**Kick-off: four-wheeled planetary rover prototype**

We are a start-up. Research teams want to try instruments and navigation software on Mars-like ground now, and have no vehicle to carry them. We need a four-wheeled rover prototype in their hands this season, then four a year.

What it must do:

- Carry 275 kg of payload. Payloads bolt down with M8 screws on a 100 mm grid.
- Climb a 20° slope of loose soil fully laden, and stay there with the power off.
- Reach 10 km/h on firm, level ground, and turn on the spot when laden.
- Keep all four wheels on the ground with any one of them on a 150 mm rock, and pass over 120 mm rocks between its wheels.
- Tilt its deck 8° nose up or down on command, also while a wheel is on that rock.
- Drive for two hours at walking pace. One person must be able to change the energy store in the field.
- Carry our two cameras, one that pans and one that looks astern, with their eyes at least 1.25 m up.
- Stop from buttons on board and by radio.

Limits:

- It travels in a trailer with a floor 1.8 m wide and 1.6 m long, under a 2.0 m roof.
- Aim at 300 kg without payload.
- Supply is 48 V, to suit our chargers.
- It works in dry weather, in blown sand and fine dust.

Parts and shop hours should stay under 70,000 dollars a rover. The maker is a small machine shop that also welds aluminium. It can pay for drill jigs and one dedicated tool, no more, and two fitters build each rover.

Users will repair it far from us, so wear must be adjustable with hand tools.

**Design reasoning**

**What the ground asks for**

I estimate the masses first, because everything hangs on them: frame group 62 kg, drive units 137, wheels 58, stern linkage 11, batteries 48, electronics and mast 27. That is 343 kg, already over the aim. I size for 343 + 275 = 618 kg, or 6.06 kN.

On a 20° slope the weight pulls back with 2.07 kN. If loose soil takes another 15% of the wheel load, the rover needs 2.93 kN. On 580 mm tyres that is 425 N m a side. Turning on the spot needs nearly as much: at a friction of 0.7 the tyres resist with 0.7 × 6063 × 0.4235 = 1.8 kN m. Over the 1.3 m track that is 401 N m a side.

**Keeping four wheels down**

A rigid frame lifts a wheel on the first rock. Springs would sag differently with 0 and 275 kg on board. So each side's two wheels share a rigid beam that pivots at its middle, and a differential across the stern holds the chassis at the average of the two. A geared differential between the pivots would fill the bay between the frame arms, where the cables run. A beam behind the stern leaves it free.

The tilt comes almost for nothing if that beam is two arms on one pin, joined by an actuator between their upper horns. Changing its length moves both link rods the same way. Its 150 mm stroke tilts the chassis 9.8° one way and 10.5° the other. A 150 mm rock adds asin(150/847)/2 = 5.1°, so a pivot needs 15.6°. The rubber buffers are touched at one edge from about 16.3°, at their middle from 17.2°, and end the swing at 20°.

With the payload centred on the deck, 195 mm ahead of the pivots, each link carries 2698 × 195/570/2 = 460 N from it. At the actuator's longest the nose is 10.5° down, and a payload whose middle is 200 mm above the deck lies 279 mm ahead, which makes 660 N a link. The horn's lever is then only 112 mm, so the actuator feels 660 × 447/112 = 2.6 kN against its 6.8 kN.

**Two speeds from one motor a side**

Four wheel motors would each have to be sized for the moment when the other wheel of that side hangs free. That means four gearboxes and four controllers. One motor a side, with a chain to each axle, sends its torque to whichever wheel has grip, and costs half the drives.

A single ratio would need 450 N m at 9.6 rad/s, or 4.3 kW a side. I choose a 2.1 kW frameless motor (6.3 N m, 3200 rpm) and two gears instead. Low is 5 × 2.9 × 2.765 × 2 = 80.2 to one. At 89% efficiency it gives 450 N m a side and 4.4 km/h. High is 27.6 to one and gives 12.7 km/h. Gears change at rest, by a small linear actuator that moves a sliding pair.

The brake has its own shaft, meshing with the low wheel on the axles' side of the sliding gears. It therefore holds in low, in high and between them: 23 × 18.9 = 434 N m a side, or 2.99 kN at the ground. It is applied by springs and released by current.

Size 530 chain breaks at 40 kN. If one wheel has all the grip, its chain pulls 450/0.0759 = 5.9 kN, and 9.4 kN at the motor's peak. An acetal shoe on an M12 screw, turned from below, takes up wear. Slack is felt through a plug in the housing.

**The load path from tyre to deck**

Say a wheel carries half the laden weight, 3.03 kN, and slides sideways. The side force, with the weight acting 34 mm outside the outer bearing, can bend the 35 mm axle with 2.12 × 290 + 3.03 × 34 = 718 N m, or 171 MPa. Toughened 42CrMo4 won't yield at that, but the shoulder there is drawn sharp. It needs a radius, and a fatigue sum. The pivot trunnion is 60 mm outside with a 40 mm bore. Its outboard bearing sees 822 N m from the weight and 477 N m from the side force, together 76 MPa. The bore lets the motor, signal, shift and brake cables pass through the pivot, where they only twist.

The wheels stand 300 mm outboard of the frame arms and twist them with 910 N m. A closed 100 × 200 × 5 tube feels 4.9 MPa; a channel of the same wall would see about 280. So the arms and the stern member are stock 6061 box tube, welded into a U. A bulkhead in each arm keeps the section square near the stern joint. The tubes double as dry rooms for batteries and electronics.

The deck is an 8 mm plate on six welded pads, tapped M8 on the 100 mm grid. The mast leans forward 14.5°, which brings the camera bar 263 mm nearer the middle of the wheelbase.

**What four a year allows**

The price aim and the one-tool limit rule out castings. The chain housings are routed from plate and the gear cases milled from blocks. Most flat pieces are laser-cut, and holes that must agree are drilled in jigs. The one dedicated tool is a spinning mandrel: every rim is two spun halves from it, screwed together inside the tyre, so no drop well is needed. The price is a bead of sealant that must be renewed with each tyre. Gears are hobbed and hardened. Motors, brakes, actuators, chains, sprockets, bearings and tyres are bought.

**Energy and stopping**

Two 51 V, 45 Ah packs hold 4.6 kWh. Each weighs 24 kg, has a handle, and slides out of the bow end of its arm. Both buttons and the radio contact lie in series with the coils that feed the motors, actuators and brakes. Opening any one of them stops the rover, while the computers run on. Shaft seals, gaskets and glands keep dust out of the drives and the frame.

**Putting it together**

The frame is welded, then takes its pivot blocks, rails, packs and electronics. Each drive unit, about 70 kg, is built on the bench. The two fitters slide it into its pivot as one piece, and its cables are threaded through. At 35 kg each it is too heavy to hold by hand, so a shop crane carries it in a sling while they only guide it, and holds it until the pivot's bearings and nut are on. If the shop has no crane, it hires one for the day. The stern linkage, deck, mast and wheels follow.

**Check against the brief**

- Payload 275 kg on the M8 grid: for one centred on the deck the sums above hold, and spread evenly it bends the deck with about 24 MPa on average. To be proved by a load test. Missed for a payload that needs the deck's middle or left half, where the electronics are. On the free right half its middle lies about 232 mm off the rover's, which puts 2698 × 232/1300 = 0.48 kN more on the right wheels. On the 20° slope that side then needs 425 × 3.51/3.03 = 492 N m, above the rated 450 but within the 714 of the motor's peak. How long the motor bears that must be worked out, then tested.
- Climbing 20°: 3.10 kN at rated torque against 2.93 kN. The soil figure is my assumption, so to be tested, as is the slick tyres' grip: it must reach 0.51 of their load, or they need lugs.
- Holding 20° without power: met, 2.99 kN against 2.07 kN.
- 10 km/h: met, 12.7 km/h at rated motor speed, with a pull of 18% of the laden weight.
- Turning on the spot: 450 against 401 N m a side, in low gear only; to be tested. Loose soil's 15% makes it 533, which needs the same motor sum.
- One wheel on a 150 mm rock, at full tilt: met, but only just: 15.6° before the buffers' edges at 16.3°.
- Tilt of 8°: met, 9.8° at the lesser end.
- 120 mm clearance: met. It is 158 mm under the drive units and about 149 mm under the bow at full nose-down tilt, less what the tyres squash.
- Two hours: I estimate 1.7 kW, so 2.7 hours; to be tested.
- Pack change by one person: not shown. ISO 11228-1 allows 25 kg at best, and a 24 kg pack 1.05 m long needs a second handle and a trial.
- Camera eyes at 1.25 m: met, 1.41 m level and 1.36 m at worst tilt.
- Stops on board and by radio: met.
- Trailer: met, 1.60 m wide, 1.45 m long and 1.83 m high at worst tilt.
- 300 kg: missed by about 43 kg. The two drive units are the place to save. They would have to lose nearly a third of their 137 kg, which means redesigning them, so I ask the buyer: may the prototype weigh 343 kg?
- 48 V: not shown. The packs are 51 V, and the buyer must say if the chargers suit them.
- Dust: the drives and frame are sealed, but the stern linkage's bushes and rod ends run open, and the laptop and inverter stand bare. They need boots and a cover, not in the model yet; to be tested.
- One dedicated tool: met.
- Wear adjusted with hand tools: met for the chains and, at their nuts, the axle bearings. Bushes and rod ends can only be replaced: will that do for the buyer?
- 70,000 dollars: not costed, and has to be before release. Stock tube, two motors instead of four, and no castings serve it.
- This season, then four a year: not shown; delivery times and shop hours have to be asked.

Weak spots still open: at its longest the actuator holds only 1.7 kN a link, so hard bumps at full tilt need a trial. With the chassis tilted and a wheel in the air, one buffer may take an estimated 16 kN; its squeeze and the arm floor's bending are still to be calculated. The access window above each pivot opens the tube just where the twist enters, so the stress there must be known before the first frame gets a proof load. And the computers, inverter and laptop fill much of the deck's left half and cover its middle, so a large or centred payload means moving them. Where they go, and how their leads reach them there, has still to be worked out. The model doesn't have these two changes yet: it still has the 137 kg drive units and the electronics on the deck's left half and middle.

design.py (build123d, millimetres) builds the pieces and their assembly, and ends with product, the parts list, where each made piece names the folder of its shop programs. Its other words: bodies: what moves as one, the first standing still; joins: how the copies of a body hold; joints: a tree, each at 0 in the pose drawn; stops: copies that meet at the end of a range; loops: pins that close a linkage; couples: gears, screws, belts and cables; rolls: how it runs on the floor; cables: drawn only; order: each copy with the way it comes from, and how far; show: about six seconds of the product at work; along: threaded on before the wire is fixed; carries: the load of its use; yearly: how many are made in a year; spec: the ratings, loads, sizes and flows of such a product; drives: what moves each axis; tools: tool points with their payload. Part 1 of 5:

FILE: design.py
"""Four-wheeled skid-steer rover: a U-frame on two pivoting drive units, a split differential beam with a pitch actuator, and a sensor mast.

x is to the rover's right, y forward, z up; the origin lies on the floor midway between the wheels.
"""

import functools
import itertools
import math
from contextlib import contextmanager

from build123d import *


# ---------------------------------------------------------------- threads and fits
PITCH = {3: 0.5, 4: 0.7, 5: 0.8, 6: 1, 8: 1.25, 10: 1.5, 12: 1.75}
TAP_DRILL = {3: 2.5, 4: 3.3, 5: 4.2, 6: 5, 8: 6.8, 10: 8.5, 12: 10.2}
CLEAR = {3: 3.4, 4: 4.5, 5: 5.5, 6: 6.6, 8: 9, 10: 11, 12: 13.5}
K5 = 0.01  # a shaft's excess in a ball bearing
ROLLER_FIT = 0.02  # and in a roller bearing
SLIP = 0.04  # comes off a pilot or a flat
EASY = 0.1  # comes off a pilot whose hole is routed
PRESS = 0.04  # interference of a pressed gear, hub or outer ring
BOND = 0.08  # room for retaining compound
SLIDE, KEY_PLAY = 0.06, 0.1  # a sliding gear: what comes off its seat, and how much wider its keyway is than the key
GASKET, GASKET_GAP = 1.5, 1  # closed-cell foam as cut, and as squeezed down to the rings that lie in it
PANEL = 3  # covers, lid and tray
GROMMET_HOLE, BUNDLE_HOLE, GASKET_HOLE, WINDOW_R = 30, 40, 7.8, 12
FINE, PORT_D = 1.5, 16  # the pitch of glands and plugs; the thread of breather and drain
EYE_D, FITTED_D = 12.1, 6.1  # reamed for M12 and M6 bolts in shear

# ---------------------------------------------------------------- wheels
WIDTH, WHEELBASE = 1600, 847
TYRE_D, TYRE_W, TYRE_WALL, TYRE_GRIP = 580, 300, 7, 3
AXLE_Z, AXLE_Y, WHEEL_X = TYRE_D / 2, WHEELBASE / 2, (WIDTH - TYRE_W) / 2
RIM_R, RIM_LIP_R, RIM_DEPTH, RIM_FLARE, RIM_ROLL = 202.8, 220.3, 10.5 * 25.4 / 2, 6.5, 9.5  # rim 16 x 10.5 J H2 to ETRTO
RIM_HOLE_R, RIM_BARREL_R, RIM_HUMP_R, RIM_SEAT, RIM_T, RIM_BEND = 175, 201, 202.5, 21, 3, 9
RIM = [(RIM_HOLE_R, 0), (RIM_BARREL_R, 0, RIM_BEND), (RIM_BARREL_R, RIM_DEPTH - RIM_SEAT - 12, 6), (RIM_HUMP_R, RIM_DEPTH - RIM_SEAT - 5, 8), (RIM_BARREL_R, RIM_DEPTH - RIM_SEAT, 6),
       (RIM_R, RIM_DEPTH, RIM_FLARE), (RIM_LIP_R, RIM_DEPTH, RIM_ROLL), (RIM_LIP_R, RIM_DEPTH + 12)]  # the tyre's side
RIM_PCD, RIM_SCREW_COUNT, RIM_SEAL, VALVE_HOLE, VALVE_Z = 368, 15, (388, 400), 11.5, 50  # the screws go in from inboard, and sealant fills the seam between two diameters
DISC_R, DISC_T, DISC_RING_T, DISH, SPOKES = RIM_BARREL_R - RIM_T - 0.5, 12, 20, (150, 175), 5
WINDOW = [(100, -15, 20), (143, -38, 26), (143, 38, 26), (100, 15, 20)]
WHEEL_TURN = {"right rear": 3, "right front": 3, "left rear": -2, "left front": 2}
STUD_PCD, PILOT_D = 114.3, 70  # wheel face 5 x 114.3, M12
DISC = [(PILOT_D, 0, 1), (2 * DISC_R, 0, 4), (2 * DISC_R, DISC_RING_T, 0.5), (2 * DISH[1], DISC_RING_T), (2 * DISH[0], DISC_T), (PILOT_D, DISC_T, 0.5)]

# ---------------------------------------------------------------- frame
FRAME_W, FRAME_H, BELLY_Z, WALL = 800, 200, 280, 5
STERN_Y, BOW_Y, ARM_W, STERN_DEPTH = -510, 700, 100, 200
TOP_Z, FRAME_Z = BELLY_Z + FRAME_H, BELLY_Z + FRAME_H / 2
ARM_X, BAY_W, STERN_MID = (FRAME_W - ARM_W) / 2, FRAME_W - 2 * ARM_W, STERN_Y + STERN_DEPTH / 2
HATCH_T, HATCH_RIM, HATCH_PLAY, HATCH_SCREWS = 15, 10, 0.7, (50, 70)  # two screws from below, two from outboard above the drive unit
HATCH, HATCH_REBATE, HATCH_SEAL = [size - 2 * WALL - HATCH_PLAY for size in (ARM_W, FRAME_H)], 3, 4
HATCH_Y, HATCH_KNOB = (STERN_Y + HATCH_RIM / 2, BOW_Y - HATCH_RIM / 2), Pos(0, 84, HATCH_RIM / 2)
PIVOT_DOUBLER, POST_DOUBLER = (88, 150, 12), (90, 188, 12)  # inside the tubes, they carry the bolts' pull to the corners
ACCESS, ACCESS_WINDOW, ACCESS_SCREWS = (88, 210), (60, 160), (60, 186)
LID, LID_WINDOW = (580, 190), (520, 150)
LID_SCREWS = [(x, y) for x in (-276, -138, 0, 138, 276) for y in (-86, 86)]
PAD, PAD_SCREWS, PAD_Y = (60, 90, 15), 40, (-250, 200, 612)
DECK_T, DECK_REAR_Y = 8, STERN_Y + STERN_DEPTH
DECK_Z = TOP_Z + PAD[2] + DECK_T
DECK_GRID = [(x, y) for x in range(-300, 301, 100) for y in range(-200, 601, 100)]  # M8 payload holes
FLOOR_Z, FLOOR_T, FLOOR_R, FLOOR_SIDE, FLOOR_LIP = 292, 2, 2.5, 40, 24
FLOOR_ENDS, FLOOR_LIP_W = (DECK_REAR_Y + 8, BOW_Y - 10), BAY_W - 20
FLOOR_SCREW_Y, FLOOR_SCREW_Z = (-270, 40, 350, 660), 26
RAIL_T, RAIL_H, RAIL_X, RAIL_SCREW_Y = 15, 22, 35, (-330, 600)
BATTERY, BATTERY_REAR_Y, BATTERY_SOCKET_Z, BATTERY_PAD = (86, 1050, 166), -375, 40, (70, 140, 15)
BATTERY_GRIP, BATTERY_HANDLE, BATTERY_DATA_Z = (60, 110, 35), (16, 8), 80  # the recess and its bar at the bow end
BULKHEAD_T, BULKHEAD_SLOT, BULKHEAD_HOLE = 6, (46, 30), 20  # it keeps an arm square where its torque enters the stern member
BATTERY_LEAD = (-452, 430)  # y, z of the hole from arm to stern member
MOTOR_LEAD = (195, 400)  # x, z where the motor cables leave the stern member
MOTOR_LEADS = ((17, 5.5, 0), (8, -9.5, 0), (5, -4, 10), (5, -4, -10))  # power, signal, shift and brake cable: diameter and place in the bundle
GUARD_X, GUARD_W, GUARD_DROP, GUARD_SOLE, GUARD_FLANGE, GUARD_R, GUARD_BOLT_GAP = 213, 86, 92, 60, 30, 4, 60  # the skid under each bundle
MONITOR_AT, MONITOR_CUTOUT = (124, 453), (72, 32)
CONTROLLER_AT, CONTROLLER, CONTROLLER_SCREWS, CONTROLLER_GRIP = (135, 365), (150, 110, 40), (80, 96), 7
CONTROLLER_PLATE, CONTROLLER_PLATE_Z = (160, 130, 6), 355
PLATE_SCREWS, PLATE_SCREW_COUNT = [(x, z + dz) for x, z in ((64, 322), (115, 309), (141, 388), (197, 388)) for dz in (11, -11)], {1: 5, -1: 8}
CONVERTER_AT = (60, 420)  # on the stern member's front wall
TRAY, TRAY_Y, TRAY_MOUNTS, MOUNT_H = (510, 116), -397, (480, 102), 15
BOARD, BOARD_X, BOARD_HOLES, STANDOFF_H = (130, 90, 1.6), -180, [(x, y) for x in (-60, 0, 60) for y in (-40, 40)], 10
BOARD_ROWS = {37: ("left shift", "right shift", "left stop", "right stop", "radio", "contactor"), -37: ("left controller", "computer", "pitch", "monitor", "inertial sensor", "right controller")}
BOARD_PLUGS = {"supply": (-52, 9), "left brake": (-12, 25), "right brake": (16, 25), "left pack": (54, -8), "right pack": (54, -20),
               **{name: (x, y) for y, names in BOARD_ROWS.items() for name, x in zip(names, (-47, -30, -14, 14, 30, 46))}}
TRAY_UNITS = {"Inertial sensor": -90, "Return bar": -52, "Relay box": -17, "Branch fuses": 20, "Controller fuses": 57, "Contactor": 108, "Isolator": 169, "Fuse holder": 222}
LID_UNITS = {"Button box": (-236, 0), "Radio": (-135, -15), "Network switch": (50, -15)}
UNIT_SCREWS = 100  # between the two feet of each of these units
ISOLATOR_AT, ISOLATOR_SHAFT, CHARGE_AT, CHARGE_DEPTH = (TRAY_UNITS["Isolator"], TRAY_Y - STERN_MID), (6, 170), (232, -30), 34
FLANGE_SCREWS = 64  # of the isolator's handle and the charge socket
BUTTON_AT, BUTTON_HOLE, BUTTON_BOX_H = (232, 40), 22.3, 90
LID_GROMMET, LID_LEADS, LID_LEADS_PCD = (-50, 50), (7, 6, 7, 4, 4, 4), 17
RADIO, RADIO_SOCKET = (100, 80, 45), (-18, -5)
COMPUTER_AT, COMPUTER, COMPUTER_FEET = (-170, -50), (160, 250, 147), [(x, y) for x in (-30, 70) for y in (-150, 150)]
INVERTER_AT, INVERTER, INVERTER_FEET = (-150, 300), (230, 100, 62), [(-150, 0), (150, 0)]
CUSHION_AT, CUSHION, LAPTOP_AT, LAPTOP = (-130, 195), (200, 80, 62), (-100, 275), (330, 250, 26)
UNIT_SIZES = {"Inertial sensor": (45, 58, 22), "Converter": (80, 84, 35), "Contactor": (56, 58, 58), "Fuse holder": (40, 80, 35), "Network switch": (120, 80, 30),
              "Return bar": (24, 84, 30), "Branch fuses": (28, 84, 35), "Controller fuses": (40, 80, 35), "Relay box": (40, 84, 50), "Isolator": (60, 84, 78)}
COMPUTER_LID = (166, 274, 4)
COIL_AT, COIL_R, COIL_H, COIL_W = (-270, 478), 100, 64, 10  # spare lead on the deck

# ---------------------------------------------------------------- hitches
HITCH_X, HITCH_Z, HITCH_PLATE_T = 268, 308, 6
HITCH_PLATE = [(27, -24, 4), (27, 68, 4), (4, 58, 14), (-22, 32, 14), (-32, -24, 4)]
HITCH_BOLTS, HITCH_TOP_BOLTS, HITCH_SLOT_AT, HITCH_SLOT = [(0, -12), (0, 12)], [(20, 62), (20, 45), (3, 61), (-24, 33)], (-4, 36), (18, 12)
CLEVIS_H, CLEVIS_L, CLEVIS_BASE, CLEVIS_PIN_X, CLEVIS_PIN_Y, CLEVIS_PIN_HOLE = 50, 84, 38, 70, 13, 11
FORK_W, FORK_GAP, FORK_BASE = 45, 25, 14  # hitch clevis and tail fork
JAW = FORK_GAP + 0.2

# ---------------------------------------------------------------- drive unit
# Its own frame: x along the housing, y up from the axles, z outward from the housing's outer face.
UNIT_X, PIVOT_Y, MOTOR_Y, SWING = 475, -65, 115, 20
HOUSING_T, HOUSING_FLOOR, HOUSING_END = 62, 10, 522
HOUSING_HALF = [(HOUSING_END, -93, 4), (HOUSING_END, 55, 20), (470, 90, 40), (92, 190, 40)]
HOUSING_KEEL = (0, -132, 65)
PIVOT_BOSS_R = 72
COVER_SCREWS = [(0, 185), (0, 2)] + [(s * x, y) for s in (-1, 1) for x, y in [(130, 174), (270, 137), (410, 100), (510, 45), (486, -84), (350, -99), (230, -108), (76, -114)]]
BUFFER_D, BUFFER_H, BUFFER_STUD, BUFFER_X, BUFFER_SQUEEZE = 75, 25, 28, 355, 7  # met at 17.2 degrees; one alone holds the laden rover, with a wheel in the air, within the swing
BUFFER_DOUBLER_D, BUFFER_DOUBLER_T = 90, 6  # between buffer and arm, it spreads the load over the tube's floor
STOP_D, STOP_L, STOP_SEAT, STOP_DROP, STOP_FLAT, STOP_OFFSET = 25, 82, 50, 34, 8.5, 5  # its screw lies off the axis and clocks it
STRIKER_D, STRIKER_T, STRIKER_SCREWS, STRIKER_Z = 78, 6, 30, UNIT_X - HOUSING_T - BUFFER_X
PIVOT_Z, SWING_SIN, SWING_COS = AXLE_Z + PIVOT_Y, math.sin(math.radians(SWING)), math.cos(math.radians(SWING))
STOP_X = (BELLY_Z - BUFFER_DOUBLER_T - BUFFER_H + BUFFER_SQUEEZE - STRIKER_T - STOP_FLAT - PIVOT_Z + STOP_DROP * SWING_COS) / SWING_SIN
STOPS, BUFFER_Y = [(s * STOP_X, PIVOT_Y - STOP_DROP) for s in (-1, 1)], STOP_X * SWING_COS + STOP_DROP * SWING_SIN
SIGHT_D, SIGHT_RELIEF, SIGHTS = 50, 60, [(-140, 120), (140, 120)]  # plugged holes over each chain and each axle nut

# Pivot: two 6012 bearings and a 70 x 90 x 10 seal
BLOCK_L, BLOCK_FACE, BLOCK_SEAT, BLOCK_BOLTS = 120, -195, 108, (30, 112)
BLOCK_OUTLINE = [(22, -18, 40), (67, 52, 3), (-67, 52, 3), (-22, -18, 40)]
BLOCK_BORE = [(95, 0, 1), (95, BLOCK_SEAT), (90, BLOCK_SEAT), (90, BLOCK_L)]  # H7 for the bearings, H8 for the seal
CAP_SCREWS, CAP_SPIGOT, CAP_FLANGE, CAP_H = (92, 64), 4, 6, 20
TRUNNION_PCD, TRUNNION_FLANGE, TRUNNION_PILOT, TRUNNION_SOCKET, CABLE_BORE = 96, 10, 50, 21, BUNDLE_HOLE
TRUNNION = [(CABLE_BORE, -204, 1), (60, -204, 1.5), (60, -191), (57, -191), (57, -186), (60 + K5, -186, 0.5), (60 + K5, -87), (70, -87, 1), (70, -72), (120, -72, 0.5),
            (120, -HOUSING_T, 0.5), (TRUNNION_PILOT - EASY, -HOUSING_T), (TRUNNION_PILOT - EASY, -42, 1), (CABLE_BORE, -42, 1)]
PIVOT_SLEEVE = [(60.2, 0, 0.5), (68, 0, 0.5), (68, 68, 0.5), (60.2, 68, 0.5)]
PIVOT_CAP = [(87, 0.2 - CAP_SPIGOT), (94.9, 0.2 - CAP_SPIGOT, 0.5), (94.9, 0), (124, 0, 0.5), (124, CAP_FLANGE, 0.5), (96, CAP_FLANGE), (96, CAP_H, 2), (BUNDLE_HOLE, CAP_H), (BUNDLE_HOLE, CAP_H - PANEL), (87, CAP_H - PANEL)]
STOP_PIN = [(0, -STOP_SEAT), (STOP_D - EASY, -STOP_SEAT, 1), (STOP_D - EASY, STOP_L, 1), (0, STOP_L)]

# Chains: size 530 (ISO 606 50H), 40 kN; one chain alone bears 5.9 kN at the rated torque and 9.4 kN at the peak
CHAIN_PITCH, CHAIN_LINKS, ROLLER_D, CHAIN_INSIDE, CHAIN_PLATE_H, CHAIN_PLATE_T = 15.875, 78, 10.16, 9.53, 15, 2.4
DRIVE_TEETH, AXLE_TEETH, SPROCKET_T = 15, 30, 8.8
CHAIN_MID, CHAIN_SPACING = -34, 23.2
SPROCKETS_L = CHAIN_SPACING + SPROCKET_T
SPROCKET_IN, SPROCKET_OUT = CHAIN_MID - SPROCKETS_L / 2, CHAIN_MID + SPROCKETS_L / 2
SHOE, SHOE_CROWN, SHOE_R, SHOE_ALONG, SHOE_TRAVEL = (64, 40, 52.5), 80, 4, 175, 60  # the travel takes up 19 mm of chain, 1.5%
SHOE_TONGUE, SHOE_GROOVE = (20, 34, 3.5), (20.3, 42 + SHOE_TRAVEL, 4)
SHOE_PLATE, SHOE_SCREWS = (56, 44, 6), 38
JACK_L, JACK_THREAD, JACK_RIB, JACK_GAP, JACK_DEPTH = 80, 28, 14, 3, 104  # an M12 set screw from below holds each shoe against its chain

# Axles: two 30207 bearings and a 50 x 72 x 8 seal
TAPER_D, TAPER_OD, TAPER_T, TAPER_CONE, TAPER_CUP = 35, 72, 18.25, 17, 15
INNER_CUP, OUTER_CUP, AXLE_SEAL = SPROCKET_OUT + TAPER_T, 132, 160
HUB_FACE = WHEEL_X - UNIT_X + RIM_T
CARRIER_PILOT, CARRIER_PCD, CARRIER_FLANGE = 84, 110, 10
CUP_SEAT = TAPER_OD - PRESS
CARRIER = [(CUP_SEAT, -15, 0.5), (CARRIER_PILOT - EASY, -15, 1), (CARRIER_PILOT - EASY, 0), (128, 0, 0.5), (128, CARRIER_FLANGE, 1), (94, CARRIER_FLANGE), (88, 16), (88, AXLE_SEAL + 4, 1),
           (80, AXLE_SEAL + 4), (80, AXLE_SEAL), (CUP_SEAT, AXLE_SEAL, 0.5), (CUP_SEAT, OUTER_CUP), (65, OUTER_CUP), (65, INNER_CUP), (CUP_SEAT, INNER_CUP)]
AXLE_HEX, AXLE_HEX_ENDS, AXLE_FLANGE, AXLE_NOSE, AXLE_RECESS = 30, (-45, SPROCKET_OUT + 1), 12, HUB_FACE + 16, (50, 24)
AXLE_WASHER = (25, 35, 2)  # DIN 988 support washer
AXLE = [(0, -61.5), (25, -61.5, 1), (25, -49), (22.6, -49), (22.6, AXLE_HEX_ENDS[0]), (34, AXLE_HEX_ENDS[0], 0.5), (34, AXLE_HEX_ENDS[1]), (TAPER_D + ROLLER_FIT, AXLE_HEX_ENDS[1], 0.45),
        (TAPER_D + ROLLER_FIT, OUTER_CUP + TAPER_T), (50, OUTER_CUP + TAPER_T, 1), (50, AXLE_SEAL + 1), (79, AXLE_SEAL + 1, 0.5), (79, HUB_FACE - AXLE_FLANGE), (138, HUB_FACE - AXLE_FLANGE, 1),
        (138, HUB_FACE, 0.5), (PILOT_D - EASY, HUB_FACE), (PILOT_D - EASY, AXLE_NOSE, 1.5), (0, AXLE_NOSE)]

# ---------------------------------------------------------------- two-speed gearbox, about the motor's axis
FIRST, LOW, HIGH, FINAL = (1.5, 17, 85), (2, 20, 58), (2, 39, 39), (2.5, 17, 47)  # module, driving teeth, driven teeth
BACKLASH, LAY_ANGLE = 0.1, -59.5
FIRST_A, LOW_A, FINAL_A = (m * (a + b) / 2 for m, a, b in (FIRST, LOW, FINAL))
COUNTER_ANGLE = LAY_ANGLE - math.degrees(math.acos((FIRST_A**2 + FINAL_A**2 - LOW_A**2) / (2 * FIRST_A * FINAL_A)))
LAY, COUNTER = [(a * math.cos(math.radians(t)), a * math.sin(math.radians(t))) for a, t in ((FIRST_A, LAY_ANGLE), (FINAL_A, COUNTER_ANGLE))]
LOW_RATIO, HIGH_RATIO = (math.prod(b / a for _, a, b in (FIRST, pair, FINAL)) * AXLE_TEETH / DRIVE_TEETH for pair in (LOW, HIGH))  # 80.2 and 27.6
BRAKE_TEETH, BRAKE_ANGLE, SHIFT_REACH, SHIFT_ROD_ANGLE, SHIFT_RAIL_ANGLE = 17, -100, 75, -45, -63  # the brake's pinion runs in the low wheel, at 18.9 times the axles' speed
BRAKE_A = LOW[0] * (BRAKE_TEETH + LOW[2]) / 2
BRAKE_AT, SHIFT_ROD, SHIFT_RAIL = [(x + a * math.cos(math.radians(t)), y + a * math.sin(math.radians(t)))
                                   for (x, y), a, t in ((COUNTER, BRAKE_A, BRAKE_ANGLE), (LAY, SHIFT_REACH, SHIFT_ROD_ANGLE), (LAY, SHIFT_REACH, SHIFT_RAIL_ANGLE))]
GEAR_ROOM = [(*LAY, 68), (35, 30, 35), (-35, 30, 35), (*COUNTER, 64), (*BRAKE_AT, 23), (-8, -153, -17), (*SHIFT_RAIL, 14), (*SHIFT_ROD, 11)]
CASE_BOLTS, CASE_DOWELS = [(97, -141), (108, -33), (62, 65), (-62, 65), (-105, -39), (-71, -169), (-10, -145)], [(113, -88), (-107, -95)]
CASE_BOSS_R, CASE_SINK = 9.5, (14, 9)
CASE_BROW = [(*SHIFT_RAIL, 23)] + [(*p, CASE_BOSS_R) for p in (CASE_BOLTS[0], CASE_DOWELS[0], *CASE_BOLTS[1:5], CASE_DOWELS[1])]
CASE_SUMP = [(*CASE_BOLTS[5], CASE_BOSS_R), (-38, CASE_BOLTS[5][1], CASE_BOSS_R), (2, -177, -24)]  # hollow where the cables leave the pivot
CASE_MOUNTS, CASE_PILOT, CASE_PILOT_H = [(50, 42), (-50, 42), (72, -80), (-72, -80)], 70, 9
GREASE_WAYS, GREASE_WAY_D = [(-30, 50), (-21, -126)], 20  # through the middle wall, so that breather and drain serve both gear rooms
CASE_FLOOR, MIDDLE_CASE, GEARS_IN, CASE_SPLIT, GEARS_OUT, MOTOR_FACE = 16, 42, 58, 98, 136, 151
FINAL_Z, FINAL_W, FIRST_Z, FIRST_W = 18, 22, 122.5, 12
SLIDER_Z, SLIDER_PINION_W, NECK_W, NECK_D, HIGH_W, HIGH_SEAT, SHIFT = 60, 14, 10.5, 32, 10, 28, 26
LOW_Z, LOW_W, HUBS_MEET, HUB_D = 61, 12, 91, 45
HIGH_TOP = SLIDER_Z + SLIDER_PINION_W + NECK_W + HIGH_W + SHIFT
SHIFT_SCREWS, SHIFT_TURN, SHIFT_FORK_T, ROD_SEAL, ROD_SEAL_SEAT, HEX_AF = 64, 60, 10, (10, 2.5), (14, 3.2), 26
SHIFT_RAIL_D, SHIFT_RAIL_L, SHIFT_RAIL_SEAT, SLEEVE_D = 10, 100, 12, 14
FORK_SLEEVE = [(SHIFT_RAIL_D + EASY, -15, 0.3), (SLEEVE_D + PRESS, -15, 0.5), (SLEEVE_D + PRESS, SHIFT_FORK_T), (16, SHIFT_FORK_T), (16, 33, 0.5), (SHIFT_RAIL_D + EASY, 33, 0.3)]
CLIP_RECESS = (42, 4.5)  # in the high wheel
COUNTER_CLIP = HIGH_TOP - CLIP_RECESS[1]
OUTPUT_SHAFT = [(0, -54), (25, -54, 1), (25, SPROCKET_IN - 1.3), (23.9, SPROCKET_IN - 1.3), (23.9, SPROCKET_IN), (29.5, SPROCKET_IN, 0.5), (29.5, SPROCKET_OUT + 1), (30 + ROLLER_FIT, SPROCKET_OUT + 1, 0.2), (30 + ROLLER_FIT, CASE_FLOOR),
                (38, CASE_FLOOR), (38, FINAL_Z), (30 + PRESS, FINAL_Z), (30 + PRESS, FINAL_Z + FINAL_W + 1, 0.5), (26, FINAL_Z + FINAL_W + 1), (26, MIDDLE_CASE), (20 + ROLLER_FIT, MIDDLE_CASE), (20 + ROLLER_FIT, 55.5, 0.5), (0, 55.5)]
COUNTER_PINION = (17, 41)
COUNTER_SHAFT = [(0, 2.5), (20 + ROLLER_FIT, 2.5, 0.5), (20 + ROLLER_FIT, CASE_FLOOR), (26, CASE_FLOOR), (26, COUNTER_PINION[0]), (FINAL[0] * (FINAL[1] + 2), COUNTER_PINION[0]), (FINAL[0] * (FINAL[1] + 2), COUNTER_PINION[1]),
                 (35, COUNTER_PINION[1]), (35, LOW_Z), (30 - SLIP, LOW_Z), (30 - SLIP, COUNTER_CLIP), (28.6, COUNTER_CLIP), (28.6, COUNTER_CLIP + 1.6), (30 - SLIP, COUNTER_CLIP + 1.6),
                 (30 - SLIP, HIGH_TOP + 1, 1), (23.5, HIGH_TOP + 1), (23.5, GEARS_OUT), (20 + K5, GEARS_OUT), (20 + K5, 147.5, 0.5), (0, 147.5)]
LAYSHAFT = [(0, 47.5), (15 + K5, 47.5, 0.5), (15 + K5, GEARS_IN), (21, GEARS_IN), (21, SLIDER_Z), (17 - SLIDE, SLIDER_Z), (17 - SLIDE, FIRST_Z),
            (15 + PRESS, FIRST_Z), (15 + PRESS, GEARS_OUT), (15 + K5, GEARS_OUT), (15 + K5, 146.5, 0.5), (0, 146.5)]
BRAKE_PINION = (LOW_Z - 1, LOW_Z + LOW_W + 1)
BRAKE_SHAFT = [(0, 47.5), (15 + K5, 47.5, 0.5), (15 + K5, GEARS_IN), (21, GEARS_IN), (21, BRAKE_PINION[0]), *[(LOW[0] * (BRAKE_TEETH + 2), z) for z in BRAKE_PINION], (21, BRAKE_PINION[1]),
               (21, GEARS_OUT), (15 + K5, GEARS_OUT), (15 + K5, 180, 1), (0, 180)]
# Keys to DIN 6885 A: width, height, length, shaft, middle along the shaft
OUTPUT_KEY, COUNTER_KEY, SLIDER_KEY, FIRST_KEY = (8, 7, 20, 30, 29.5), (8, 7, 50, 30, HUBS_MEET - 3), (5, 5, 56, 17, 91), (5, 5, 12, 15, 129.5)

# Motor: frameless 85 x 60, with encoder and phase plug under its cover
MOTOR_BOX, MOTOR_COVER, COVER_ROOM = (140, 110, 89), (136, 98, 53), ((124, 54), (70, 86))
STATOR_D, STATOR_Z, STACK, ROTOR_BORE, MOTOR_ROOM = 85, 160, 60, 51, 227
MOTOR_BACK = MOTOR_FACE + MOTOR_BOX[2]
MOTOR_SCREWS, MOTOR_GRIP, MOTOR_COVER_SCREWS, COVER_GRIP = (60, 84), 48, (88, 72), 40
END_PLATE_SCREWS, END_PLATE_EAR = [(x, s * y) for x, y in ((-65, 20), (-42, 46), (0, 46), (42, 46), (65, 20)) for s in (-1, 1)], 6
CHANNEL_X, CHANNEL_Y, CHANNEL, GLAND_Z, GLAND_DEPTH = 54, -8, (38, 21, 34), 218, 40  # ways for the power and signal leads
GLAND_SIZES = {"Signal gland": (16, 19, 23, 8), "Cable gland": (25, 30, 30, 17)}  # thread, across flats, height, cable
LEAD_SLOTS, LEAD_SLOT = 92, (38, 20, 16)  # from the ways in to the windings
MOTOR_BORE = [(d, z - MOTOR_FACE, *edge) for d, z, *edge in [(STATOR_D + BOND, MOTOR_FACE, 0.5), (STATOR_D + BOND, STATOR_Z + STACK), (81.5, STATOR_Z + STACK), (81.5, MOTOR_ROOM),
                                                             (35, MOTOR_ROOM, 0.5), (35, MOTOR_ROOM + 11.2), (29, MOTOR_ROOM + 11.2), (29, MOTOR_BACK)]]
ENCODER_SCREWS, ENCODER_BORE, PHASE_PLUG, PHASE_PLUG_SCREWS = 46, 8, (48, 48, 24), 64
MOTOR_SHAFT = [(0, 121), (12 + PRESS, 121, 0.5), (12 + PRESS, 135), (20 + K5, 135, 0.5), (20 + K5, 154), (26, 154), (26, 156), (56, 156), (56, 158), (ROTOR_BORE - BOND, 158), (ROTOR_BORE - BOND, 222, 0.5),
               (20, 222), (20, MOTOR_ROOM), (15 + K5, MOTOR_ROOM), (15 + K5, MOTOR_BACK, 0.4), (ENCODER_BORE - SLIP, MOTOR_BACK), (ENCODER_BORE - SLIP, 248, 0.5), (0, 248)]
MOTOR_RATED, MOTOR_PEAK, MOTOR_RPM, EFFICIENCY, PAYLOAD = 6.3, 10, 3200, 0.89, 275  # N m, N m, rpm, three meshes and a chain, kg

BRAKE_D, BRAKE_L, BRAKE_PCD, BRAKE_FLANGE, BRAKE_SPIGOT, BRAKE_KEY = 128, 57.4, 112, 9, 3.8, (5, 5, 18, 15, 169.5)
BRAKE_SOCKET_ANGLE, BRAKE_SOCKET_Z, SOCKET_D, SOCKET_L = -30, 44, 12, 12

# ---------------------------------------------------------------- stern linkage, drawn for the right arm about the centre pin
BEAM_Y, BEAM_Z, TIP, HORN = -570, 430, (452, 32), (237, 170)
CORE_T, CHEEK_T, PIVOT_CHEEK_T, EYE_T, EYE_RELIEF = 25, 6, 10, 21.4, 50
BUSH_D, BUSH_OD, BUSH_FLANGE = 20, 23, 1.5
CHEEK = [(227, 19, 3), (345, 32, -40), (380, 47, -25), (*TIP, 17), (396, 128, 20), (*HORN, 17), (252, 70, -7), (217, 44, 3)]
CHEEK_WINDOW = [(291, 96, 5), (364, 130, 4), (276, 146, 5), (272, 134, 5)]
CORE_BAR = [(226, 19, 3), (326, 72, 4), (322, 100, 4), (291, 98, -7), (268, 122, 4), (250, 122, 4), (252, 70, -7)]
LEFT_CORE_END = [(60, -7, -8), (0, 0, 22), (45, -50, 8)]
RIGHT_CORE_END = [(32, -30, 4), (34, -52, 10)]
CORE_WINDOWS, CORE_WINDOW, CORE_SLOPE = [(114, -12), (180, 14.5)], (62, 19, 4.5), 22
CHEEK_BOLTS, SPACER_BOLT, PIVOT_CHEEK_BOLTS = [(240, 31), (232, 45), (314, 80), (261, 112)], (396, 128), [(38, -33), (36, -51), (70, -38), (62, -24)]
PIVOT_CHEEK = [(0, 0, 22)] + [(*p, 10) for p in PIVOT_CHEEK_BOLTS[1:]]
CORE_GROOVE_AT, CORE_GROOVE_TURN, CORE_GROOVE = (38, -29), -38, (30, 4, 4)
POST_FLANGE, POST_FACE, POST_END, POST_BOLTS = 8, 35.6, 84.4, 40
BEAM_POST = [(0, 0), (78, 0, 0.5), (78, POST_FLANGE, 1), (40, POST_FLANGE), (36, 12), (36, POST_FACE, 1), (BUSH_D - SLIP, POST_FACE), (BUSH_D - SLIP, POST_END, 1), (0, POST_END)]
END_WASHER = [(CLEAR[8], 0), (32, 0), (32, 4, 1), (CLEAR[8], 4)]
SPACER = [(CLEAR[6], 0), (14, 0, 0.5), (14, CORE_T, 0.5), (CLEAR[6], CORE_T)]
BALL_W, ROD_END_OUT = 16, 30  # M12 rod end: width of its ball; from the ball's centre to the rod
BALL_SPACER = [(12.2, 0), (15.5, 0), (15.5, (FORK_GAP - BALL_W) / 2), (12.2, (FORK_GAP - BALL_W) / 2)]
TAIL_Y, TAIL_BOLTS = -93, (15, 41)
TAIL_REACH = -BEAM_Y - HOUSING_END
TAIL = [(0, 0, 16), (FORK_BASE - TAIL_REACH - 2, 51, 3), (3 - TAIL_REACH, 51, 3), (3 - TAIL_REACH, 3, 3)]
LINK_FOOT, LINK_HEAD = Vector(UNIT_X - HOUSING_T / 2, BEAM_Y, AXLE_Z + TAIL_Y), Vector(TIP[0], BEAM_Y, BEAM_Z + TIP[1])
LINK_L = round((LINK_HEAD - LINK_FOOT).length) - 2 * ROD_END_OUT
LINK_ROD = [(0, 0), (20, 0, 1), (20, LINK_L, 1), (0, LINK_L)]
PITCH_STROKE, BEAM_SWING = (-85, 65), 25

# ---------------------------------------------------------------- mast; its own frame leans about the foot pins
MAST_Y, MAST_Z, MAST_LEAN, POST_X, MAST_H, CROSSBAR_L = -448, 560, 14.5, 355, 1052, 1470
TUBE_D, TUBE_WALL, POST_TOP, POST_COPE = 50, 2.5, 1020, 14
FOOT_BASE, FOOT_BOLTS, LUG_T, BARREL_D, BARREL_L, FOOT_PIN_D, FOOT_GROOVE = (100, 100, 8), (36, 76), 10, 55, 62, 40, 37.5
FOOT_RISE = MAST_Z - TOP_Z - FOOT_BASE[2]
FOOT_LUG = [(0, 0, 30), (-40, 2 - FOOT_RISE, 2), (40, 2 - FOOT_RISE, 2)]
FOOT_SPAN = BARREL_L + 0.8 + 2 * LUG_T
FOOT_CLIP = FOOT_SPAN + 0.6
FOOT_BARREL = [(FOOT_PIN_D + 0.2, 0, 1), (BARREL_D, 0, 0.5), (BARREL_D, BARREL_L, 0.5), (FOOT_PIN_D + 0.2, BARREL_L, 1)]
FOOT_PIN = [(33, -89, 0.5), (FOOT_PIN_D - 0.1, -89, 1), (FOOT_PIN_D - 0.1, -FOOT_CLIP - 2), (FOOT_GROOVE, -FOOT_CLIP - 2), (FOOT_GROOVE, -FOOT_CLIP), (FOOT_PIN_D - 0.1, -FOOT_CLIP), (FOOT_PIN_D - 0.1, 0), (48, 0), (48, 3, 1), (33, 3, 1)]
SADDLE_TOP = 18
SADDLE_PLUG = [(0, -22), (TUBE_D - 2 * TUBE_WALL - 0.3, -22, 1), (TUBE_D - 2 * TUBE_WALL - 0.3, 0), (TUBE_D, 0), (TUBE_D, SADDLE_TOP), (0, SADDLE_TOP)]
CROSSBAR_INSERT = [(0, -15), (TUBE_D - 2 * TUBE_WALL - 0.5, -15, 1), (TUBE_D - 2 * TUBE_WALL - 0.5, 15, 1), (0, 15)]  # keeps the bolt from crushing the tube
TAB_T, TAB_OUT = 6, 20
BRACE_TOP, BRACE_FOOT, BRACE_W = (200, MAST_H - TUBE_D / 2 - TAB_OUT), (POST_X - TUBE_D / 2 - TAB_OUT, 892), 30
BRACE_L = math.dist(BRACE_TOP, BRACE_FOOT)
MAST = Pos(0, MAST_Y, MAST_Z) * Rot(-MAST_LEAN, 0, 0)
STAY_D, STAY_WALL, STAY_TAB_Z, STAY_TAB_OUT, STAY_END_L = 22, 2, 955, 38, 22
STAY_ANGLE, STAY_EYE_H = (45, 45, 6, 64), 28
STAY_HEAD = (MAST * Pos(POST_X - (TAB_T + BALL_W) / 2, TUBE_D / 2 + STAY_TAB_OUT, STAY_TAB_Z)).position
STAY_FOOT = Vector(390, PAD_Y[-1], DECK_Z + STAY_EYE_H)
STAY_L = round((STAY_HEAD - STAY_FOOT).length) - 2 * (ROD_END_OUT + STAY_END_L)
STAY_END = [(0, -10), (STAY_D - 2 * STAY_WALL - 0.2, -10, 0.5), (STAY_D - 2 * STAY_WALL - 0.2, 0), (STAY_D, 0), (STAY_D, STAY_END_L, 1), (0, STAY_END_L)]
CLAMP_T, CLAMP_SCREWS, CLAMP_GAP, CLAMP_EAR, CLAMP_BACK = 15, 70, 1, 13, 33
SADDLE_SCREWS, SADDLE_GRIP, SENSOR_BRACKET_HOLE = 36, 4.5, (38.5, 15)
DOME_CLAMPS, DOME_BOX, DOME_R, DOME_DROP = 124, (232, 200, 122), 88, 135
DOME_GLANDS = {s: (s * (DOME_BOX[0] / 2 + 26), y, -24) for s, y in ((1, 0), (-1, -38))}
STEREO_X, STEREO_RISE, STEREO, STEREO_BASE, STEREO_CLAMPS, STEREO_SCREWS = -386, 22, (277, 37, 42), 120, 170, 60
STEREO_PLATE = [(102, 9, 4), (102, 39, 4), (-102, 39, 4), (-102, 9, 4), (-46, -3, -8), (-46, -22, -8), (-80, -34, 4), (-42, -68, 8), (-26, -50, 6), (-12, -3, -8)]
STEREO_PLATE_T, HOOD, HOOD_SCREWS, HOOD_RISE, HOOD_SET = 10, (296, 84, 18), 120, 43, 8
AERIAL_Z, AERIAL_REACH, AERIAL_PINCH, AERIAL_LUG, AERIAL_SLIT, WHIP_H = 992, 84, 41, 22, 2, 265
BUNDLE_D, BUNDLE_TURN = 12, -135  # the leads on the right post
BAR_TIES, BAR_CONNECTOR_X = (-320, -245, 232), 135
TIES, CONNECTOR_Z, CONNECTOR_D = (110, 128, 635, 775, 925, 980), 862, 24
TIE_W, TIE_T, STAY_TIE_UP, PITCH_TIE_X = 4.8, 1.3, 120, 304

# ---------------------------------------------------------------- helpers
UP = (Align.CENTER, Align.CENTER, Align.MIN)
DOWN = (Align.CENTER, Align.CENTER, Align.MAX)
CUT = Mode.SUBTRACT


def grid(dx, dy):
    return [(x * dx / 2, y * dy / 2) for x in ((-1, 1) if dx else (0,)) for y in ((-1, 1) if dy else (0,))]


def ring(diameter, count, start=0):
    return [(diameter / 2 * math.cos(a), diameter / 2 * math.sin(a)) for a in (math.radians(start + 360 * k / count) for k in range(count))]


def level(points, z):
    return [Pos(x, y, z) for x, y in points]


def under(points, z):
    return [Pos(x, y, z) * Rot(180, 0, 0) for x, y in points]


def facing(point, way, across=None):
    """A place at point whose z looks along way."""
    return Location(Plane(origin=point, z_dir=way, x_dir=across or ((0, 1, 0) if abs(tuple(way)[0]) > 0.99 else (1, 0, 0))))


def mirrored(circles):
    return [(-x, y, r) for x, y, r in reversed(circles)]


def belt(circles):
    """The outline of a belt laid anticlockwise round circles (x, y, r); a negative radius makes a hollow."""
    runs = []
    for (x0, y0, r0), (x1, y1, r1) in zip(circles, circles[1:] + circles[:1]):
        runs.append(math.atan2(y1 - y0, x1 - x0) - math.acos((r0 - r1) / math.hypot(x1 - x0, y1 - y0)))
    on = lambda circle, a: (circle[0] + circle[2] * math.cos(a), circle[1] + circle[2] * math.sin(a))
    with BuildSketch() as sketch:
        with BuildLine():
            for k, circle in enumerate(circles):
                wrap = (runs[k] - runs[k - 1]) % math.copysign(math.tau, circle[2])
                ThreePointArc(on(circle, runs[k - 1]), on(circle, runs[k - 1] + wrap / 2), on(circle, runs[k]))
                Line(on(circle, runs[k]), on(circles[(k + 1) % len(circles)], runs[k]))
        make_face()
    return sketch.sketch


def chamfered(profile):
    """The corners (radius, z) of a turned profile of (diameter, z) or (diameter, z, chamfer)."""
    corners, points = [Vector(p[0] / 2, p[1]) for p in profile], []
    for k, (p, corner) in enumerate(zip(profile, corners)):
        sides = (corners[k - 1], corners[(k + 1) % len(corners)])
        points += [corner + (side - corner).normalized() * p[2] for side in sides] if len(p) > 2 else [corner]
    return [(p.X, p.Y) for p in points]


def half_section(profile):
    with BuildSketch(Plane.XZ) as sketch:
        with BuildLine():
            Polyline(*chamfered(profile), close=True)
        make_face()
    return sketch.sketch


def turned(profile):
    with BuildPart() as part:
        revolve(half_section(profile), Axis.Z)
    return part.part


def strip(corners, thickness):
    """The section of a bent sheet that lies to the left of a line through corners (x, y) or (x, y, radius)."""
    points = [Vector(*corner[:2]) for corner in corners]
    lefts = [(b - a).normalized().rotate(Axis.Z, 90) for a, b in zip(points, points[1:])]
    turns = list(zip(lefts[:1] + lefts, lefts + lefts[-1:]))
    backs = [p + (a + b) * thickness / (1 + a.dot(b)) for p, (a, b) in zip(points, turns)]
    with BuildSketch() as sketch:
        Polygon(*points, *backs[::-1], align=None)
        for corner, point, back, (a, b) in list(zip(corners, points, backs, turns))[1:-1]:
            fillet(sketch.vertices().sort_by_distance(point)[0], corner[2])
            fillet(sketch.vertices().sort_by_distance(back)[0], corner[2] - math.copysign(thickness, a.cross(b).Z))
    return Plane.XZ * sketch.sketch


def bore_out(profile):
    """A stepped bore with a chamfered mouth."""
    (d, z, edge), end = profile[0], profile[-1][1]
    revolve(half_section([(0, z), (d + 2 * edge, z), (d, z + edge), *profile[1:], (0, end)]), Axis.Z, mode=CUT)


def drill(diameter, depth):
    """A hole down from each current location."""
    Cylinder(diameter / 2, depth, align=DOWN, mode=CUT)


def tap(size, depth):
    """A blind metric thread down from each current location, drilled three pitches deeper."""
    drill(size, depth)
    drill(TAP_DRILL[size], depth + 3 * PITCH[size])


def tooth_gaps(module, count):
    """The gaps of a 20 degree involute spur gear with a tooth on +x."""
    pitch = module * count / 2
    base, tip, root = pitch * math.cos(math.radians(20)), pitch + 1.05 * module, pitch - 1.25 * module
    involute = lambda r: math.tan(a := math.acos(min(1, base / r))) - a
    half = lambda r: (math.pi * module / 2 + BACKLASH) / (2 * pitch) - involute(pitch) + involute(r)
    at = lambda r, side: (r * math.cos(half(r)), side * r * math.sin(half(r)))
    foot = max(base, root)
    with BuildSketch() as gap:
        with BuildLine():
            for side in (-1, 1):
                ThreePointArc(at(foot, side), at(0.6 * foot + 0.4 * tip, side), at(tip, side))
                if foot > root:
                    Line(at(root, side), at(foot, side))
            for r in (root, tip):
                ThreePointArc(at(r, -1), (r, 0), at(r, 1))
        make_face()
    with BuildSketch() as sketch:
        with PolarLocations(0, count, 180 / count):
            add(gap.sketch)
    return sketch.sketch


def key_floor(key):
    """From a shaft's axis to the floor of its DIN 6885 keyseat."""
    return key[3] / 2 - {5: 3, 8: 4}[key[0]]


def key_roof(key):
    """From the axis to the floor of the hub's keyway."""
    return key_floor(key) + key[1] + 0.3


def key_place(key):
    return facing((key_floor(key), 0, key[4]), (1, 0, 0), (0, 0, 1))


def keyseat(key):
    with BuildSketch(Plane(key_place(key))) as sketch:
        SlotOverall(key[2], key[0])
    return sketch.sketch


def keyway_width(key):
    return key[0] + KEY_PLAY * (key == SLIDER_KEY)


def keyway(key):
    Box(key_roof(key), keyway_width(key), 400, align=(Align.MIN, Align.CENTER, Align.CENTER), mode=CUT)


def plate(size, thickness, corner, holes, window=None, middle=(0, 0)):
    """A rounded plate with holes {diameter: points}; with a window it is a gasket."""
    with BuildPart() as part:
        with BuildSketch():
            with Locations(middle):
                RectangleRounded(*size, corner)
            if window:
                RectangleRounded(*window, WINDOW_R, mode=CUT)
            for diameter, points in holes.items():
                with Locations(*points):
                    Circle(diameter / 2, mode=CUT)
        extrude(amount=thickness)
    return part.part


def feet(x, y):
    return [(x + a, y + b) for a, b in grid(0, UNIT_SCREWS)]


# ---------------------------------------------------------------- frame
RAIL_SCREWS = [(x, y) for x in (-RAIL_X, RAIL_X) for y in RAIL_SCREW_Y]


def hatch_screws(wide, high, sides=(1,)):
    below = [facing((x, -high / 2, 0), (0, -1, 0)) for x, _ in grid(HATCH_SCREWS[0], 0)]
    return below + [facing((s * wide / 2, y, 0), (s, 0, 0)) for s in sides for y in (0, HATCH_SCREWS[1])]


HATCH_THREADS, HATCH_HEADS = hatch_screws(*HATCH, (-1, 1)), [size + 2 * WALL for size in HATCH]  # tapped on both sides, so that one hatch serves every end
ARM_LEAD = facing((-ARM_W / 2, BATTERY_LEAD[0], BATTERY_LEAD[1] - FRAME_Z), (-1, 0, 0))
ARM_HOLES = [
    (5, level(grid(*ACCESS_SCREWS), FRAME_H / 2)),  # M5, access panel
    (5, [facing((-ARM_W / 2, y, FLOOR_Z + FLOOR_SCREW_Z - FRAME_Z), (-1, 0, 0)) for y in FLOOR_SCREW_Y]),  # M5, bay floor
    (CLEAR[5], [facing((HATCH_PLAY / 2, y, -HATCH_PLAY / 2), (0, -1, 0)) * p for y in HATCH_Y for p in hatch_screws(*HATCH_HEADS)] + under(RAIL_SCREWS, -FRAME_H / 2)),
    (CLEAR[8], [Pos(POST_X - ARM_X + x, MAST_Y + y, FRAME_H / 2) for x, y in grid(*FOOT_BOLTS)]),
    (CLEAR[10], under(grid(*BLOCK_BOLTS), -FRAME_H / 2)),
    (CLEAR[12], under([(BUFFER_X - ARM_X, y) for y in (-BUFFER_Y, BUFFER_Y)], -FRAME_H / 2)),
]


def box_tube(plane, wide):
    with BuildSketch(plane) as section:
        RectangleRounded(wide, FRAME_H, WALL)
        Rectangle(wide - 2 * WALL, FRAME_H - 2 * WALL, mode=CUT)
    return section.sketch


def pierce(holes):
    for diameter, places in holes:
        with Locations(*places):
            drill(diameter, WALL)


def make_right_frame_arm():
    """Origin: on the tube's axis, over the pivot."""
    with BuildPart() as arm:
        extrude(box_tube(Plane.XZ.offset(-BOW_Y), ARM_W), BOW_Y - STERN_Y)
        with BuildSketch(Plane.XY.offset(FRAME_H / 2)):
            RectangleRounded(*ACCESS_WINDOW, WINDOW_R)
        extrude(amount=-WALL, mode=CUT)
        pierce([*ARM_HOLES, (GROMMET_HOLE, [ARM_LEAD])])
    return arm.part


def make_left_frame_arm():
    with BuildPart() as arm:
        mirror(make_right_frame_arm(), about=Plane.YZ)
    return arm.part


def make_bulkhead():
    """It stands on y = 0, the arm's floor, and is welded all round from astern, leg 4. It stops the pack, whose sockets pass through it."""
    with BuildPart() as bulkhead:
        with BuildSketch():
            RectangleRounded(*HATCH, 2, align=(Align.CENTER, Align.MIN))
            with Locations((0, RAIL_H + BATTERY_SOCKET_Z)):
                RectangleRounded(*BULKHEAD_SLOT, WINDOW_R, mode=CUT)
            with Locations((0, RAIL_H + BATTERY_DATA_Z)):
                Circle(BULKHEAD_HOLE / 2, mode=CUT)
        extrude(amount=BULKHEAD_T)
    return bulkhead.part


def stern_wall(points):
    return [facing((x, -STERN_DEPTH / 2, z - FRAME_Z), (0, -1, 0)) for x, z in points]


CONTROLLER_SPOTS = [(s * x, z) for s, count in PLATE_SCREW_COUNT.items() for x, z in PLATE_SCREWS[:count]]
CONVERTER = facing((CONVERTER_AT[0], STERN_DEPTH / 2 - WALL, CONVERTER_AT[1] - FRAME_Z), (0, -1, 0), (0, 0, 1))
CONVERTER_BOLTS = [CONVERTER * p for p in under(feet(0, 0), -WALL)]
STERN_LEADS = [facing((s * MOTOR_LEAD[0], STERN_DEPTH / 2, MOTOR_LEAD[1] - FRAME_Z), (0, 1, 0)) for s in (-1, 1)]
POST_DOUBLER_SCREWS = under([(x, WALL + (POST_DOUBLER[2] - STERN_DEPTH) / 2) for x, _ in grid(HATCH_SCREWS[0], 0)], -FRAME_H / 2)
STERN_HOLES = [
    (4, under([(x, TRAY_Y - STERN_MID + y) for x, y in grid(*TRAY_MOUNTS)], -FRAME_H / 2)),  # M4, tray mounts
    (5, level(LID_SCREWS, FRAME_H / 2)),  # M5, lid
    (CLEAR[5], stern_wall(CONTROLLER_SPOTS) + POST_DOUBLER_SCREWS),
    (CLEAR[8], stern_wall([(x, BEAM_Z + z) for x, z in grid(POST_BOLTS, POST_BOLTS)])),
    *[(CLEAR[d], stern_wall([(s * (HITCH_X + x), HITCH_Z + z) for s in (-1, 1) for x, z in points])) for d, points in ((8, HITCH_BOLTS), (6, HITCH_TOP_BOLTS))],
    (CLEAR[4], CONVERTER_BOLTS),
]


def make_stern_member():
    """Origin: the middle of the tube."""
    with BuildPart() as stern:
        extrude(box_tube(Plane.YZ, STERN_DEPTH), BAY_W / 2, both=True)
        with BuildSketch(Plane.XY.offset(FRAME_H / 2)):
            RectangleRounded(*LID_WINDOW, WINDOW_R)
        extrude(amount=-WALL, mode=CUT)
        with BuildSketch(Plane(stern_wall([MONITOR_AT])[0])):
            RectangleRounded(*MONITOR_CUTOUT, 5)
        extrude(amount=-WALL, mode=CUT)
        pierce([*STERN_HOLES, (BUNDLE_HOLE, STERN_LEADS)])
    return stern.part


def hatch_neck(seal=0):
    with BuildSketch(Plane.XY.offset(-HATCH_RIM / 2)) as sketch:
        RectangleRounded(*(size + 2 * (seal - HATCH_REBATE) for size in HATCH), 2)
    return sketch.sketch


def make_hatch():
    """z = 0 is the plane of its screws, which draw it into the tube's lower outboard corner."""
    with BuildPart() as hatch:
        with BuildSketch():
            RectangleRounded(*HATCH, 2)
        extrude(amount=HATCH_RIM / 2, both=True)
        extrude(hatch_neck(), HATCH_RIM - HATCH_T)
        with Locations(*HATCH_THREADS):
            tap(5, 13)
        with Locations(HATCH_KNOB):
            tap(4, 10)
    return hatch.part


def make_pivot_doubler():
    with BuildPart() as doubler:
        add(plate(PIVOT_DOUBLER[:2], PIVOT_DOUBLER[2], 6, {CLEAR[10]: grid(*BLOCK_BOLTS)}))
        with Locations(*level(grid(*BLOCK_BOLTS), PIVOT_DOUBLER[2])):
            countersink(10)
    return doubler.part


def make_buffer_doubler():
    with BuildPart() as doubler:
        with BuildSketch():
            Circle(BUFFER_DOUBLER_D / 2)
            Circle(CLEAR[12] / 2, mode=CUT)
        extrude(amount=BUFFER_DOUBLER_T)
    return doubler.part


POST_THREADS, POST_DOUBLER_FEET = [(x, BEAM_Z - BELLY_Z - WALL + y) for x, y in grid(POST_BOLTS, POST_BOLTS)], hatch_screws(0, 0, ())

def make_post_doubler():
    """It stands on y = 0, the floor of the stern member."""
    wide, high, thick = POST_DOUBLER
    with BuildPart() as doubler:
        with BuildSketch():
            RectangleRounded(wide, high, 4, align=(Align.CENTER, Align.MIN))
            with Locations(*POST_THREADS):
                Circle(8 / 2, mode=CUT)  # M8
        extrude(amount=thick / 2, both=True)
        with Locations(*POST_DOUBLER_FEET):
            tap(5, 13)
    return doubler.part


PLATE_THREADS = PLATE_SCREWS + [(CONTROLLER_AT[0] + x, CONTROLLER_AT[1] + z) for x, z in grid(*CONTROLLER_SCREWS)]


def make_controller_plate():
    """It spreads a controller's heat into the stern wall. Origin: the rover's middle, on the floor."""
    return plate(CONTROLLER_PLATE[:2], CONTROLLER_PLATE[2], 6, {5: PLATE_THREADS}, middle=(CONTROLLER_AT[0], CONTROLLER_PLATE_Z))


def make_access_panel():
    return plate(ACCESS, PANEL, 8, {CLEAR[5]: grid(*ACCESS_SCREWS)})


def make_access_gasket():
    return plate(ACCESS, GASKET, 8, {GASKET_HOLE: grid(*ACCESS_SCREWS)}, ACCESS_WINDOW)


FLANGE_FEET = [(x, y + dy) for x, y in (ISOLATOR_AT, CHARGE_AT) for _, dy in grid(0, FLANGE_SCREWS)]
LID_BOLTS = [p for at in LID_UNITS.values() for p in feet(*at)] + FLANGE_FEET
TRAY_BOLTS = [p for x in TRAY_UNITS.values() for p in feet(x, 0)]
BOARD_FEET = [(BOARD_X + x, y) for x, y in BOARD_HOLES]


def make_stern_lid():
    return plate(LID, PANEL, 8, {CLEAR[5]: LID_SCREWS, CLEAR[4]: LID_BOLTS, BUTTON_HOLE: [BUTTON_AT, ISOLATOR_AT], GROMMET_HOLE: [LID_GROMMET, LID_UNITS["Button box"], CHARGE_AT]})


def make_lid_gasket():
    return plate(LID, GASKET, 8, {GASKET_HOLE: LID_SCREWS}, LID_WINDOW)


def make_tray():
    return plate(TRAY, PANEL, 6, {CLEAR[4]: grid(*TRAY_MOUNTS) + TRAY_BOLTS, 3: BOARD_FEET})


def make_vehicle_board():
    return plate(BOARD[:2], BOARD[2], 3, {3.2: BOARD_HOLES})


def make_deck_pad():
    return plate(PAD[:2], PAD[2], 6, {8: grid(0, PAD_SCREWS)})


DECK_SCREWS = [(s * ARM_X, y + dy) for y in PAD_Y for s in (-1, 1) for _, dy in grid(0, PAD_SCREWS)]


def make_deck():
    return plate((FRAME_W, BOW_Y - DECK_REAR_Y), DECK_T, 6, {CLEAR[8]: DECK_SCREWS, 8: DECK_GRID}, middle=(0, (BOW_Y + DECK_REAR_Y) / 2))


GUARD_RISE = GUARD_DROP - PANEL
GUARD_HALF = [(GUARD_SOLE / 2, 0, GUARD_R + PANEL), (GUARD_SOLE / 2 + GUARD_RISE, GUARD_RISE, GUARD_R), (GUARD_SOLE / 2 + GUARD_RISE + GUARD_FLANGE, GUARD_RISE)]
GUARD_BOLTS = grid(GUARD_SOLE + 2 * GUARD_RISE + GUARD_FLANGE + 8, GUARD_BOLT_GAP)
GUARD_HOLES = [(s * GUARD_X + y, x) for s in (-1, 1) for x, y in GUARD_BOLTS]


def make_cable_guard():
    """A skid with a ramp fore and aft; x along the rover."""
    with BuildPart() as guard:
        extrude(strip([(-x, *rest) for x, *rest in GUARD_HALF[::-1]] + GUARD_HALF, PANEL), GUARD_W / 2, both=True)
        with Locations(*level(GUARD_BOLTS, GUARD_DROP)):
            drill(CLEAR[6], PANEL)
    return guard.part


def make_bay_floor():
    """A channel whose flanges spring to the arms, with a lip at the bow. Origin: its underside, between the pivots."""
    bend, (rear, front) = FLOOR_R + FLOOR_T, FLOOR_ENDS
    with BuildPart() as floor:
        with BuildSketch(Plane.XZ.offset(-front)):
            with Locations((0, FLOOR_SIDE)):
                RectangleRounded(BAY_W, 2 * FLOOR_SIDE, bend)
                RectangleRounded(BAY_W - 2 * FLOOR_T, 2 * (FLOOR_SIDE - FLOOR_T), FLOOR_R, mode=CUT)
            Rectangle(BAY_W, 2 * FLOOR_SIDE, mode=Mode.INTERSECT)
        extrude(amount=front - rear)
        with BuildSketch(Plane.YZ):
            with Locations((front, FLOOR_LIP)):
                RectangleRounded(2 * (BOW_Y - front), 2 * FLOOR_LIP, bend)
                RectangleRounded(2 * (BOW_Y - front - FLOOR_T), 2 * (FLOOR_LIP - FLOOR_T), FLOOR_R, mode=CUT)
            with Locations((front, 0)):
                Rectangle(BOW_Y - front, FLOOR_LIP, align=(Align.MIN, Align.MIN), mode=Mode.INTERSECT)
        extrude(amount=FLOOR_LIP_W / 2, both=True)
        with Locations(*[facing((s * BAY_W / 2, y, FLOOR_SCREW_Z), (s, 0, 0)) for s in (-1, 1) for y in FLOOR_SCREW_Y]):
            drill(CLEAR[6], FLOOR_T)
        with Locations(*level(grid(2 * MOTOR_LEAD[0], 0), FLOOR_T)):
            drill(BUNDLE_HOLE, FLOOR_T)
        with Locations(*level(GUARD_HOLES, FLOOR_T)):
            drill(CLEAR[6], FLOOR_T)
    return floor.part


def make_battery_rail():
    """x along the arm."""
    rear, front = BATTERY_REAR_Y + 2, BOW_Y - HATCH_T - 2
    with BuildPart() as rail:
        with BuildSketch():
            Polygon((rear, 0), (front, 0), (front, RAIL_H - 4), (front - 10, RAIL_H), (rear, RAIL_H), align=None)
            Rectangle(PIVOT_DOUBLER[1] + 4, 2 * PIVOT_DOUBLER[2] + 1, mode=CUT)
        extrude(amount=RAIL_T)
        with Locations(*[facing((y, 0, RAIL_T / 2), (0, -1, 0)) for y in RAIL_SCREW_Y]):
            drill(5, RAIL_H)  # M5
    return rail.part


def make_hitch_plate():
    with BuildPart() as part:
        with BuildSketch():
            add(belt(HITCH_PLATE))
            for size, points in ((8, HITCH_BOLTS), (6, HITCH_TOP_BOLTS)):
                with Locations(*points):
                    Circle(CLEAR[size] / 2, mode=CUT)
            with Locations(HITCH_SLOT_AT):
                SlotOverall(*HITCH_SLOT, rotation=90, mode=CUT)
        extrude(amount=HITCH_PLATE_T)
    return part.part


def make_hitch_clevis():
    """x astern from its seat."""
    half = CLEVIS_H / 2
    with BuildPart() as clevis:
        extrude(belt([(2, 2 - half, 2), (CLEVIS_L - 10, 10 - half, 10), (CLEVIS_L - 10, half - 10, 10), (2, half - 2, 2)]), FORK_W / 2, both=True)
        with Locations((CLEVIS_L, 0)):
            Box(2 * (CLEVIS_L - CLEVIS_BASE), CLEVIS_H, JAW, mode=CUT)
        with Locations(*[facing((CLEVIS_BASE, y, 0), (1, 0, 0)) for _, y in HITCH_BOLTS]):
            drill(CLEAR[8], CLEVIS_BASE)
        with Locations((CLEVIS_PIN_X, CLEVIS_PIN_Y, FORK_W / 2)):
            drill(CLEAR[6], FORK_W)
        with Locations((CLEVIS_PIN_X, -CLEVIS_PIN_Y, FORK_W / 2)):
            drill(CLEVIS_PIN_HOLE, FORK_W)
    return clevis.part


# ---------------------------------------------------------------- pivots
BLOCK_THREADS = [facing((y, BELLY_Z - PIVOT_Z, BLOCK_L - ARM_W / 2 + x), (0, 1, 0)) for x, y in grid(*BLOCK_BOLTS)]
